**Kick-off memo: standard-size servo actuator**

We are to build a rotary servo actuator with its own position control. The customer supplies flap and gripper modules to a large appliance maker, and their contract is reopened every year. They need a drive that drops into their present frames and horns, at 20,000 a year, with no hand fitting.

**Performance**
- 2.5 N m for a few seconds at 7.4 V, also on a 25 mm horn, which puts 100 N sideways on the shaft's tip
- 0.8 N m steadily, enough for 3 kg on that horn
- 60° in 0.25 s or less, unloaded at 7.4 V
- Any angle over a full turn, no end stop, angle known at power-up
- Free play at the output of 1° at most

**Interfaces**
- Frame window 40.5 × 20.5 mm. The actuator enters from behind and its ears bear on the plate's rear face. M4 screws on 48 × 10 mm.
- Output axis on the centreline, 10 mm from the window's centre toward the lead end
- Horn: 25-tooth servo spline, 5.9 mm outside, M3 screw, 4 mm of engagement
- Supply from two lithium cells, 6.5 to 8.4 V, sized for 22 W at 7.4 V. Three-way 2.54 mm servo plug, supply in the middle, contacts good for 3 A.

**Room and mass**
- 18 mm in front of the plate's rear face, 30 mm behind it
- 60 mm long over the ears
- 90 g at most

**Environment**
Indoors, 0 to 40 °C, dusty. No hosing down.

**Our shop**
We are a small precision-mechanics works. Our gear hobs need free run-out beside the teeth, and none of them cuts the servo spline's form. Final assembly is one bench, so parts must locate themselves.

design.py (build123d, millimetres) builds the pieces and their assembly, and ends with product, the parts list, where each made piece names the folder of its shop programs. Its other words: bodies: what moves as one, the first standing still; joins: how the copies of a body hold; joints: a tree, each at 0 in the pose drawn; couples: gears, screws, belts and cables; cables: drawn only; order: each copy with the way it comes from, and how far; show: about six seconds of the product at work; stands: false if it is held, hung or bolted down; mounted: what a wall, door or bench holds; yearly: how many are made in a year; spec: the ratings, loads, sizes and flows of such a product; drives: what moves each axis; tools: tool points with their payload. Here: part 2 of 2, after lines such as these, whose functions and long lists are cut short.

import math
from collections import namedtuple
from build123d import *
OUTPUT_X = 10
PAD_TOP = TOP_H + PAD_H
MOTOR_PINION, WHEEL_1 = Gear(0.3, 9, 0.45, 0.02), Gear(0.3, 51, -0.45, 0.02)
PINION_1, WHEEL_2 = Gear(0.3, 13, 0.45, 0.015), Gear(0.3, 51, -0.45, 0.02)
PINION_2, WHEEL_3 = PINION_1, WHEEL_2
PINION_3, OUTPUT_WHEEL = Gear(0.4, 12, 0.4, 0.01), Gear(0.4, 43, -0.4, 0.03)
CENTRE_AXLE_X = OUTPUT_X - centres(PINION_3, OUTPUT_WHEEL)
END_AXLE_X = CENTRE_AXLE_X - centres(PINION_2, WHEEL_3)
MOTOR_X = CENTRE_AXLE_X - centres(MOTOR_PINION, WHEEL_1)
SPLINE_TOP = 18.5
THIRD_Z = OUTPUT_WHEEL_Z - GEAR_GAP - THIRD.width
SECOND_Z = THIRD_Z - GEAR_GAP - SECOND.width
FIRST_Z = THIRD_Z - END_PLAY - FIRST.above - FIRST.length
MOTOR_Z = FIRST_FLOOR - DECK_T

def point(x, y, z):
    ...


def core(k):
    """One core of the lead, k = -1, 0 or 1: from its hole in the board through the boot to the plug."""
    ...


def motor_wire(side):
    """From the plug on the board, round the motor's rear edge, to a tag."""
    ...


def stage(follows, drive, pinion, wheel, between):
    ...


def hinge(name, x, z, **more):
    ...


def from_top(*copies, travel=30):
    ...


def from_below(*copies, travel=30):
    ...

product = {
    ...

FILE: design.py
    # All eight screws go in with thread locker, which the joins leave out
    "joins": [
        ["Motor pinion-1", "Motor rotor-1", "press"],  # the shaft's rear end is backed up, so that no force goes through the motor's bearings
        ["First pinion-1", "First wheel-1", "press"],
        ["Second pinion-1", "Second wheel-1", "press"],
        ["Third pinion-1", "Third wheel-1", "press"],
        ["Magnet holder-1", "Output shaft-1", "glue"],
        ["Encoder magnet-1", "Magnet holder-1", "glue"],
        ["Dowel-1", "Middle case-1", "press"],  # m6 in H7, like the axles a tap fit between two blind holes
        ["Centre axle-1", "Middle case-1", "press"],
        ["End axle-1", "Middle case-1", "press"],
        ["Lower bearing outer-1", "Middle case-1", "press"],
        ["Upper bearing outer-1", "Top case-1", "press"],
        ["Angle sensor-1", "Control board-1", "solder"],
        ["Motor socket-1", "Control board-1", "solder"],
        ["Motor plug-1", "Motor socket-1", "press"],  # a friction lock that a finger undoes
    ],
    "joints": [
        hinge("output", OUTPUT_X, PAD_TOP, range=[-180, 180]),  # the controller's; there is no stop
        hinge("third gear", CENTRE_AXLE_X, THIRD_Z),
        hinge("second gear", END_AXLE_X, SECOND_Z),
        hinge("first gear", CENTRE_AXLE_X, FIRST_Z),
        hinge("rotor", MOTOR_X, MOTOR_Z),
    ],
    "couples": [
        stage("third gear", "output", PINION_3, OUTPUT_WHEEL, ["Third pinion-1", "Output shaft-1"]),
        stage("second gear", "third gear", PINION_2, WHEEL_3, ["Second pinion-1", "Third wheel-1"]),
        stage("first gear", "second gear", PINION_1, WHEEL_2, ["First pinion-1", "Second wheel-1"]),
        stage("rotor", "first gear", MOTOR_PINION, WHEEL_1, ["Motor pinion-1", "First wheel-1"]),
    ],
    # 313:1, greased 77%: 0.7 A give 0.8 N m and 2.2 A give 2.5 N m, of 2.4 A allowed; 15000 rpm give 288 degrees a second
    "drives": [{"joint": "output", "by": ["Motor stator-1", "Motor rotor-1"], "rated": 0.8, "peak": 2.5, "speed": 288, "brake": False}],
    "tools": [{"on": "Output shaft-1", "at": point(OUTPUT_X, 0, SPLINE_TOP), "payload_kg": 3}],
    # Rails: VIN, 6.5 to 8.4 V from the host's protected supply through the lead's middle core, back through the ground core:
    #   0.7 A rated; 2.4 A at most, stalled or reversing, on plugs of 3 A.
    #   +3V3 from the board's regulator, 20 mA, for controller and angle sensor.
    # Motor: H-bridge of four MOSFETs, 5 A, through the motor socket and the red and black wires. It brakes on its low switches,
    #   and no state of its two lines turns on both switches of a leg. A shunt trips the controller's comparator at 2.4 A.
    # Sensors, all on the board: the angle sensor over I2C; motor current, supply voltage and a thermistor beside the motor's can on
    #   the controller's analogue inputs. Command: the lead's third core.
    # There is no holding brake, fan, fuse or stop button.
    # Position loop, dead time and the overload cut-out, from current and temperature, are the controller's firmware, left out
    "cables": [core(-1), core(0), core(1), motor_wire(1), motor_wire(-1)],
    "order": [
        {"put": ["Middle case-1"]},
        from_top("Lower bearing outer-1", "Lower bearing inner-1"),
        from_top("Centre axle-1", "End axle-1", "Dowel-1"),
        {"group": "motor", "steps": [{"put": ["Motor stator-1", "Motor rotor-1"]}, from_top("Motor pinion-1")]},
        from_below("@motor"),
        from_top("Motor screw-1", "Motor screw-2"),
        {"group": "first gear", "steps": [{"put": ["First wheel-1"]}, from_top("First pinion-1")]},
        from_top("@first gear"),
        {"group": "second gear", "steps": [{"put": ["Second wheel-1"]}, from_top("Second pinion-1")]},
        from_top("@second gear"),
        {"group": "third gear", "steps": [{"put": ["Third wheel-1"]}, from_top("Third pinion-1")]},
        from_top("@third gear"),
        {"group": "magnet", "steps": [{"put": ["Magnet holder-1"]}, from_below("Encoder magnet-1")]},
        {"group": "output", "steps": [{"put": ["Output shaft-1"]}, from_below("@magnet")]},
        from_top("@output"),
        {"group": "top", "steps": [{"put": ["Top case-1"]}, from_below("Upper bearing outer-1", "Upper bearing inner-1")]},
        from_top("@top"),
        {"group": "board", "steps": [{"put": ["Control board-1"]}, from_top("Angle sensor-1"), from_below("Motor socket-1")]},
        from_below("@board"),  # with the lead threaded through its boot and soldered in
        from_below("Board screw-1", "Board screw-2"),
        from_below("Motor plug-1"),
        from_below("Lead boot-1"),
        {"put": ["Servo plug-1"], "from": [0, 0, 1], "travel": 30},
        from_below("Bottom cover-1"),
        from_below("Case screw-1", "Case screw-2", "Case screw-3", "Case screw-4", travel=35),
    ],
    # In use it is screwed to its host through the four ear holes, which take the output's torque and load
    "stands": False,
    "mounted": ["Top case-1"],
    "show": [{"move": {"output": 90}, "seconds": 1}, {"move": {"output": -90}, "seconds": 1.5}, {"move": {"output": 180}, "seconds": 1.5},
             {"move": {"output": -180}, "seconds": 1.5}, {"move": {"output": 0}, "seconds": 1}],
    "spec": {
        "grams": 75,
        "volts": 7.4,
        "watts": 22,
        "loads": [{"joint": "output", "newton_metres": 2.5},
                  {"on": "Output shaft-1", "newtons": 100, "way": [0, 0, -1], "at": point(OUTPUT_X, 0, SPLINE_TOP)}],  # stalled on a horn of 25
        "mates": [["Output shaft-1", "M3"]],
    },
}
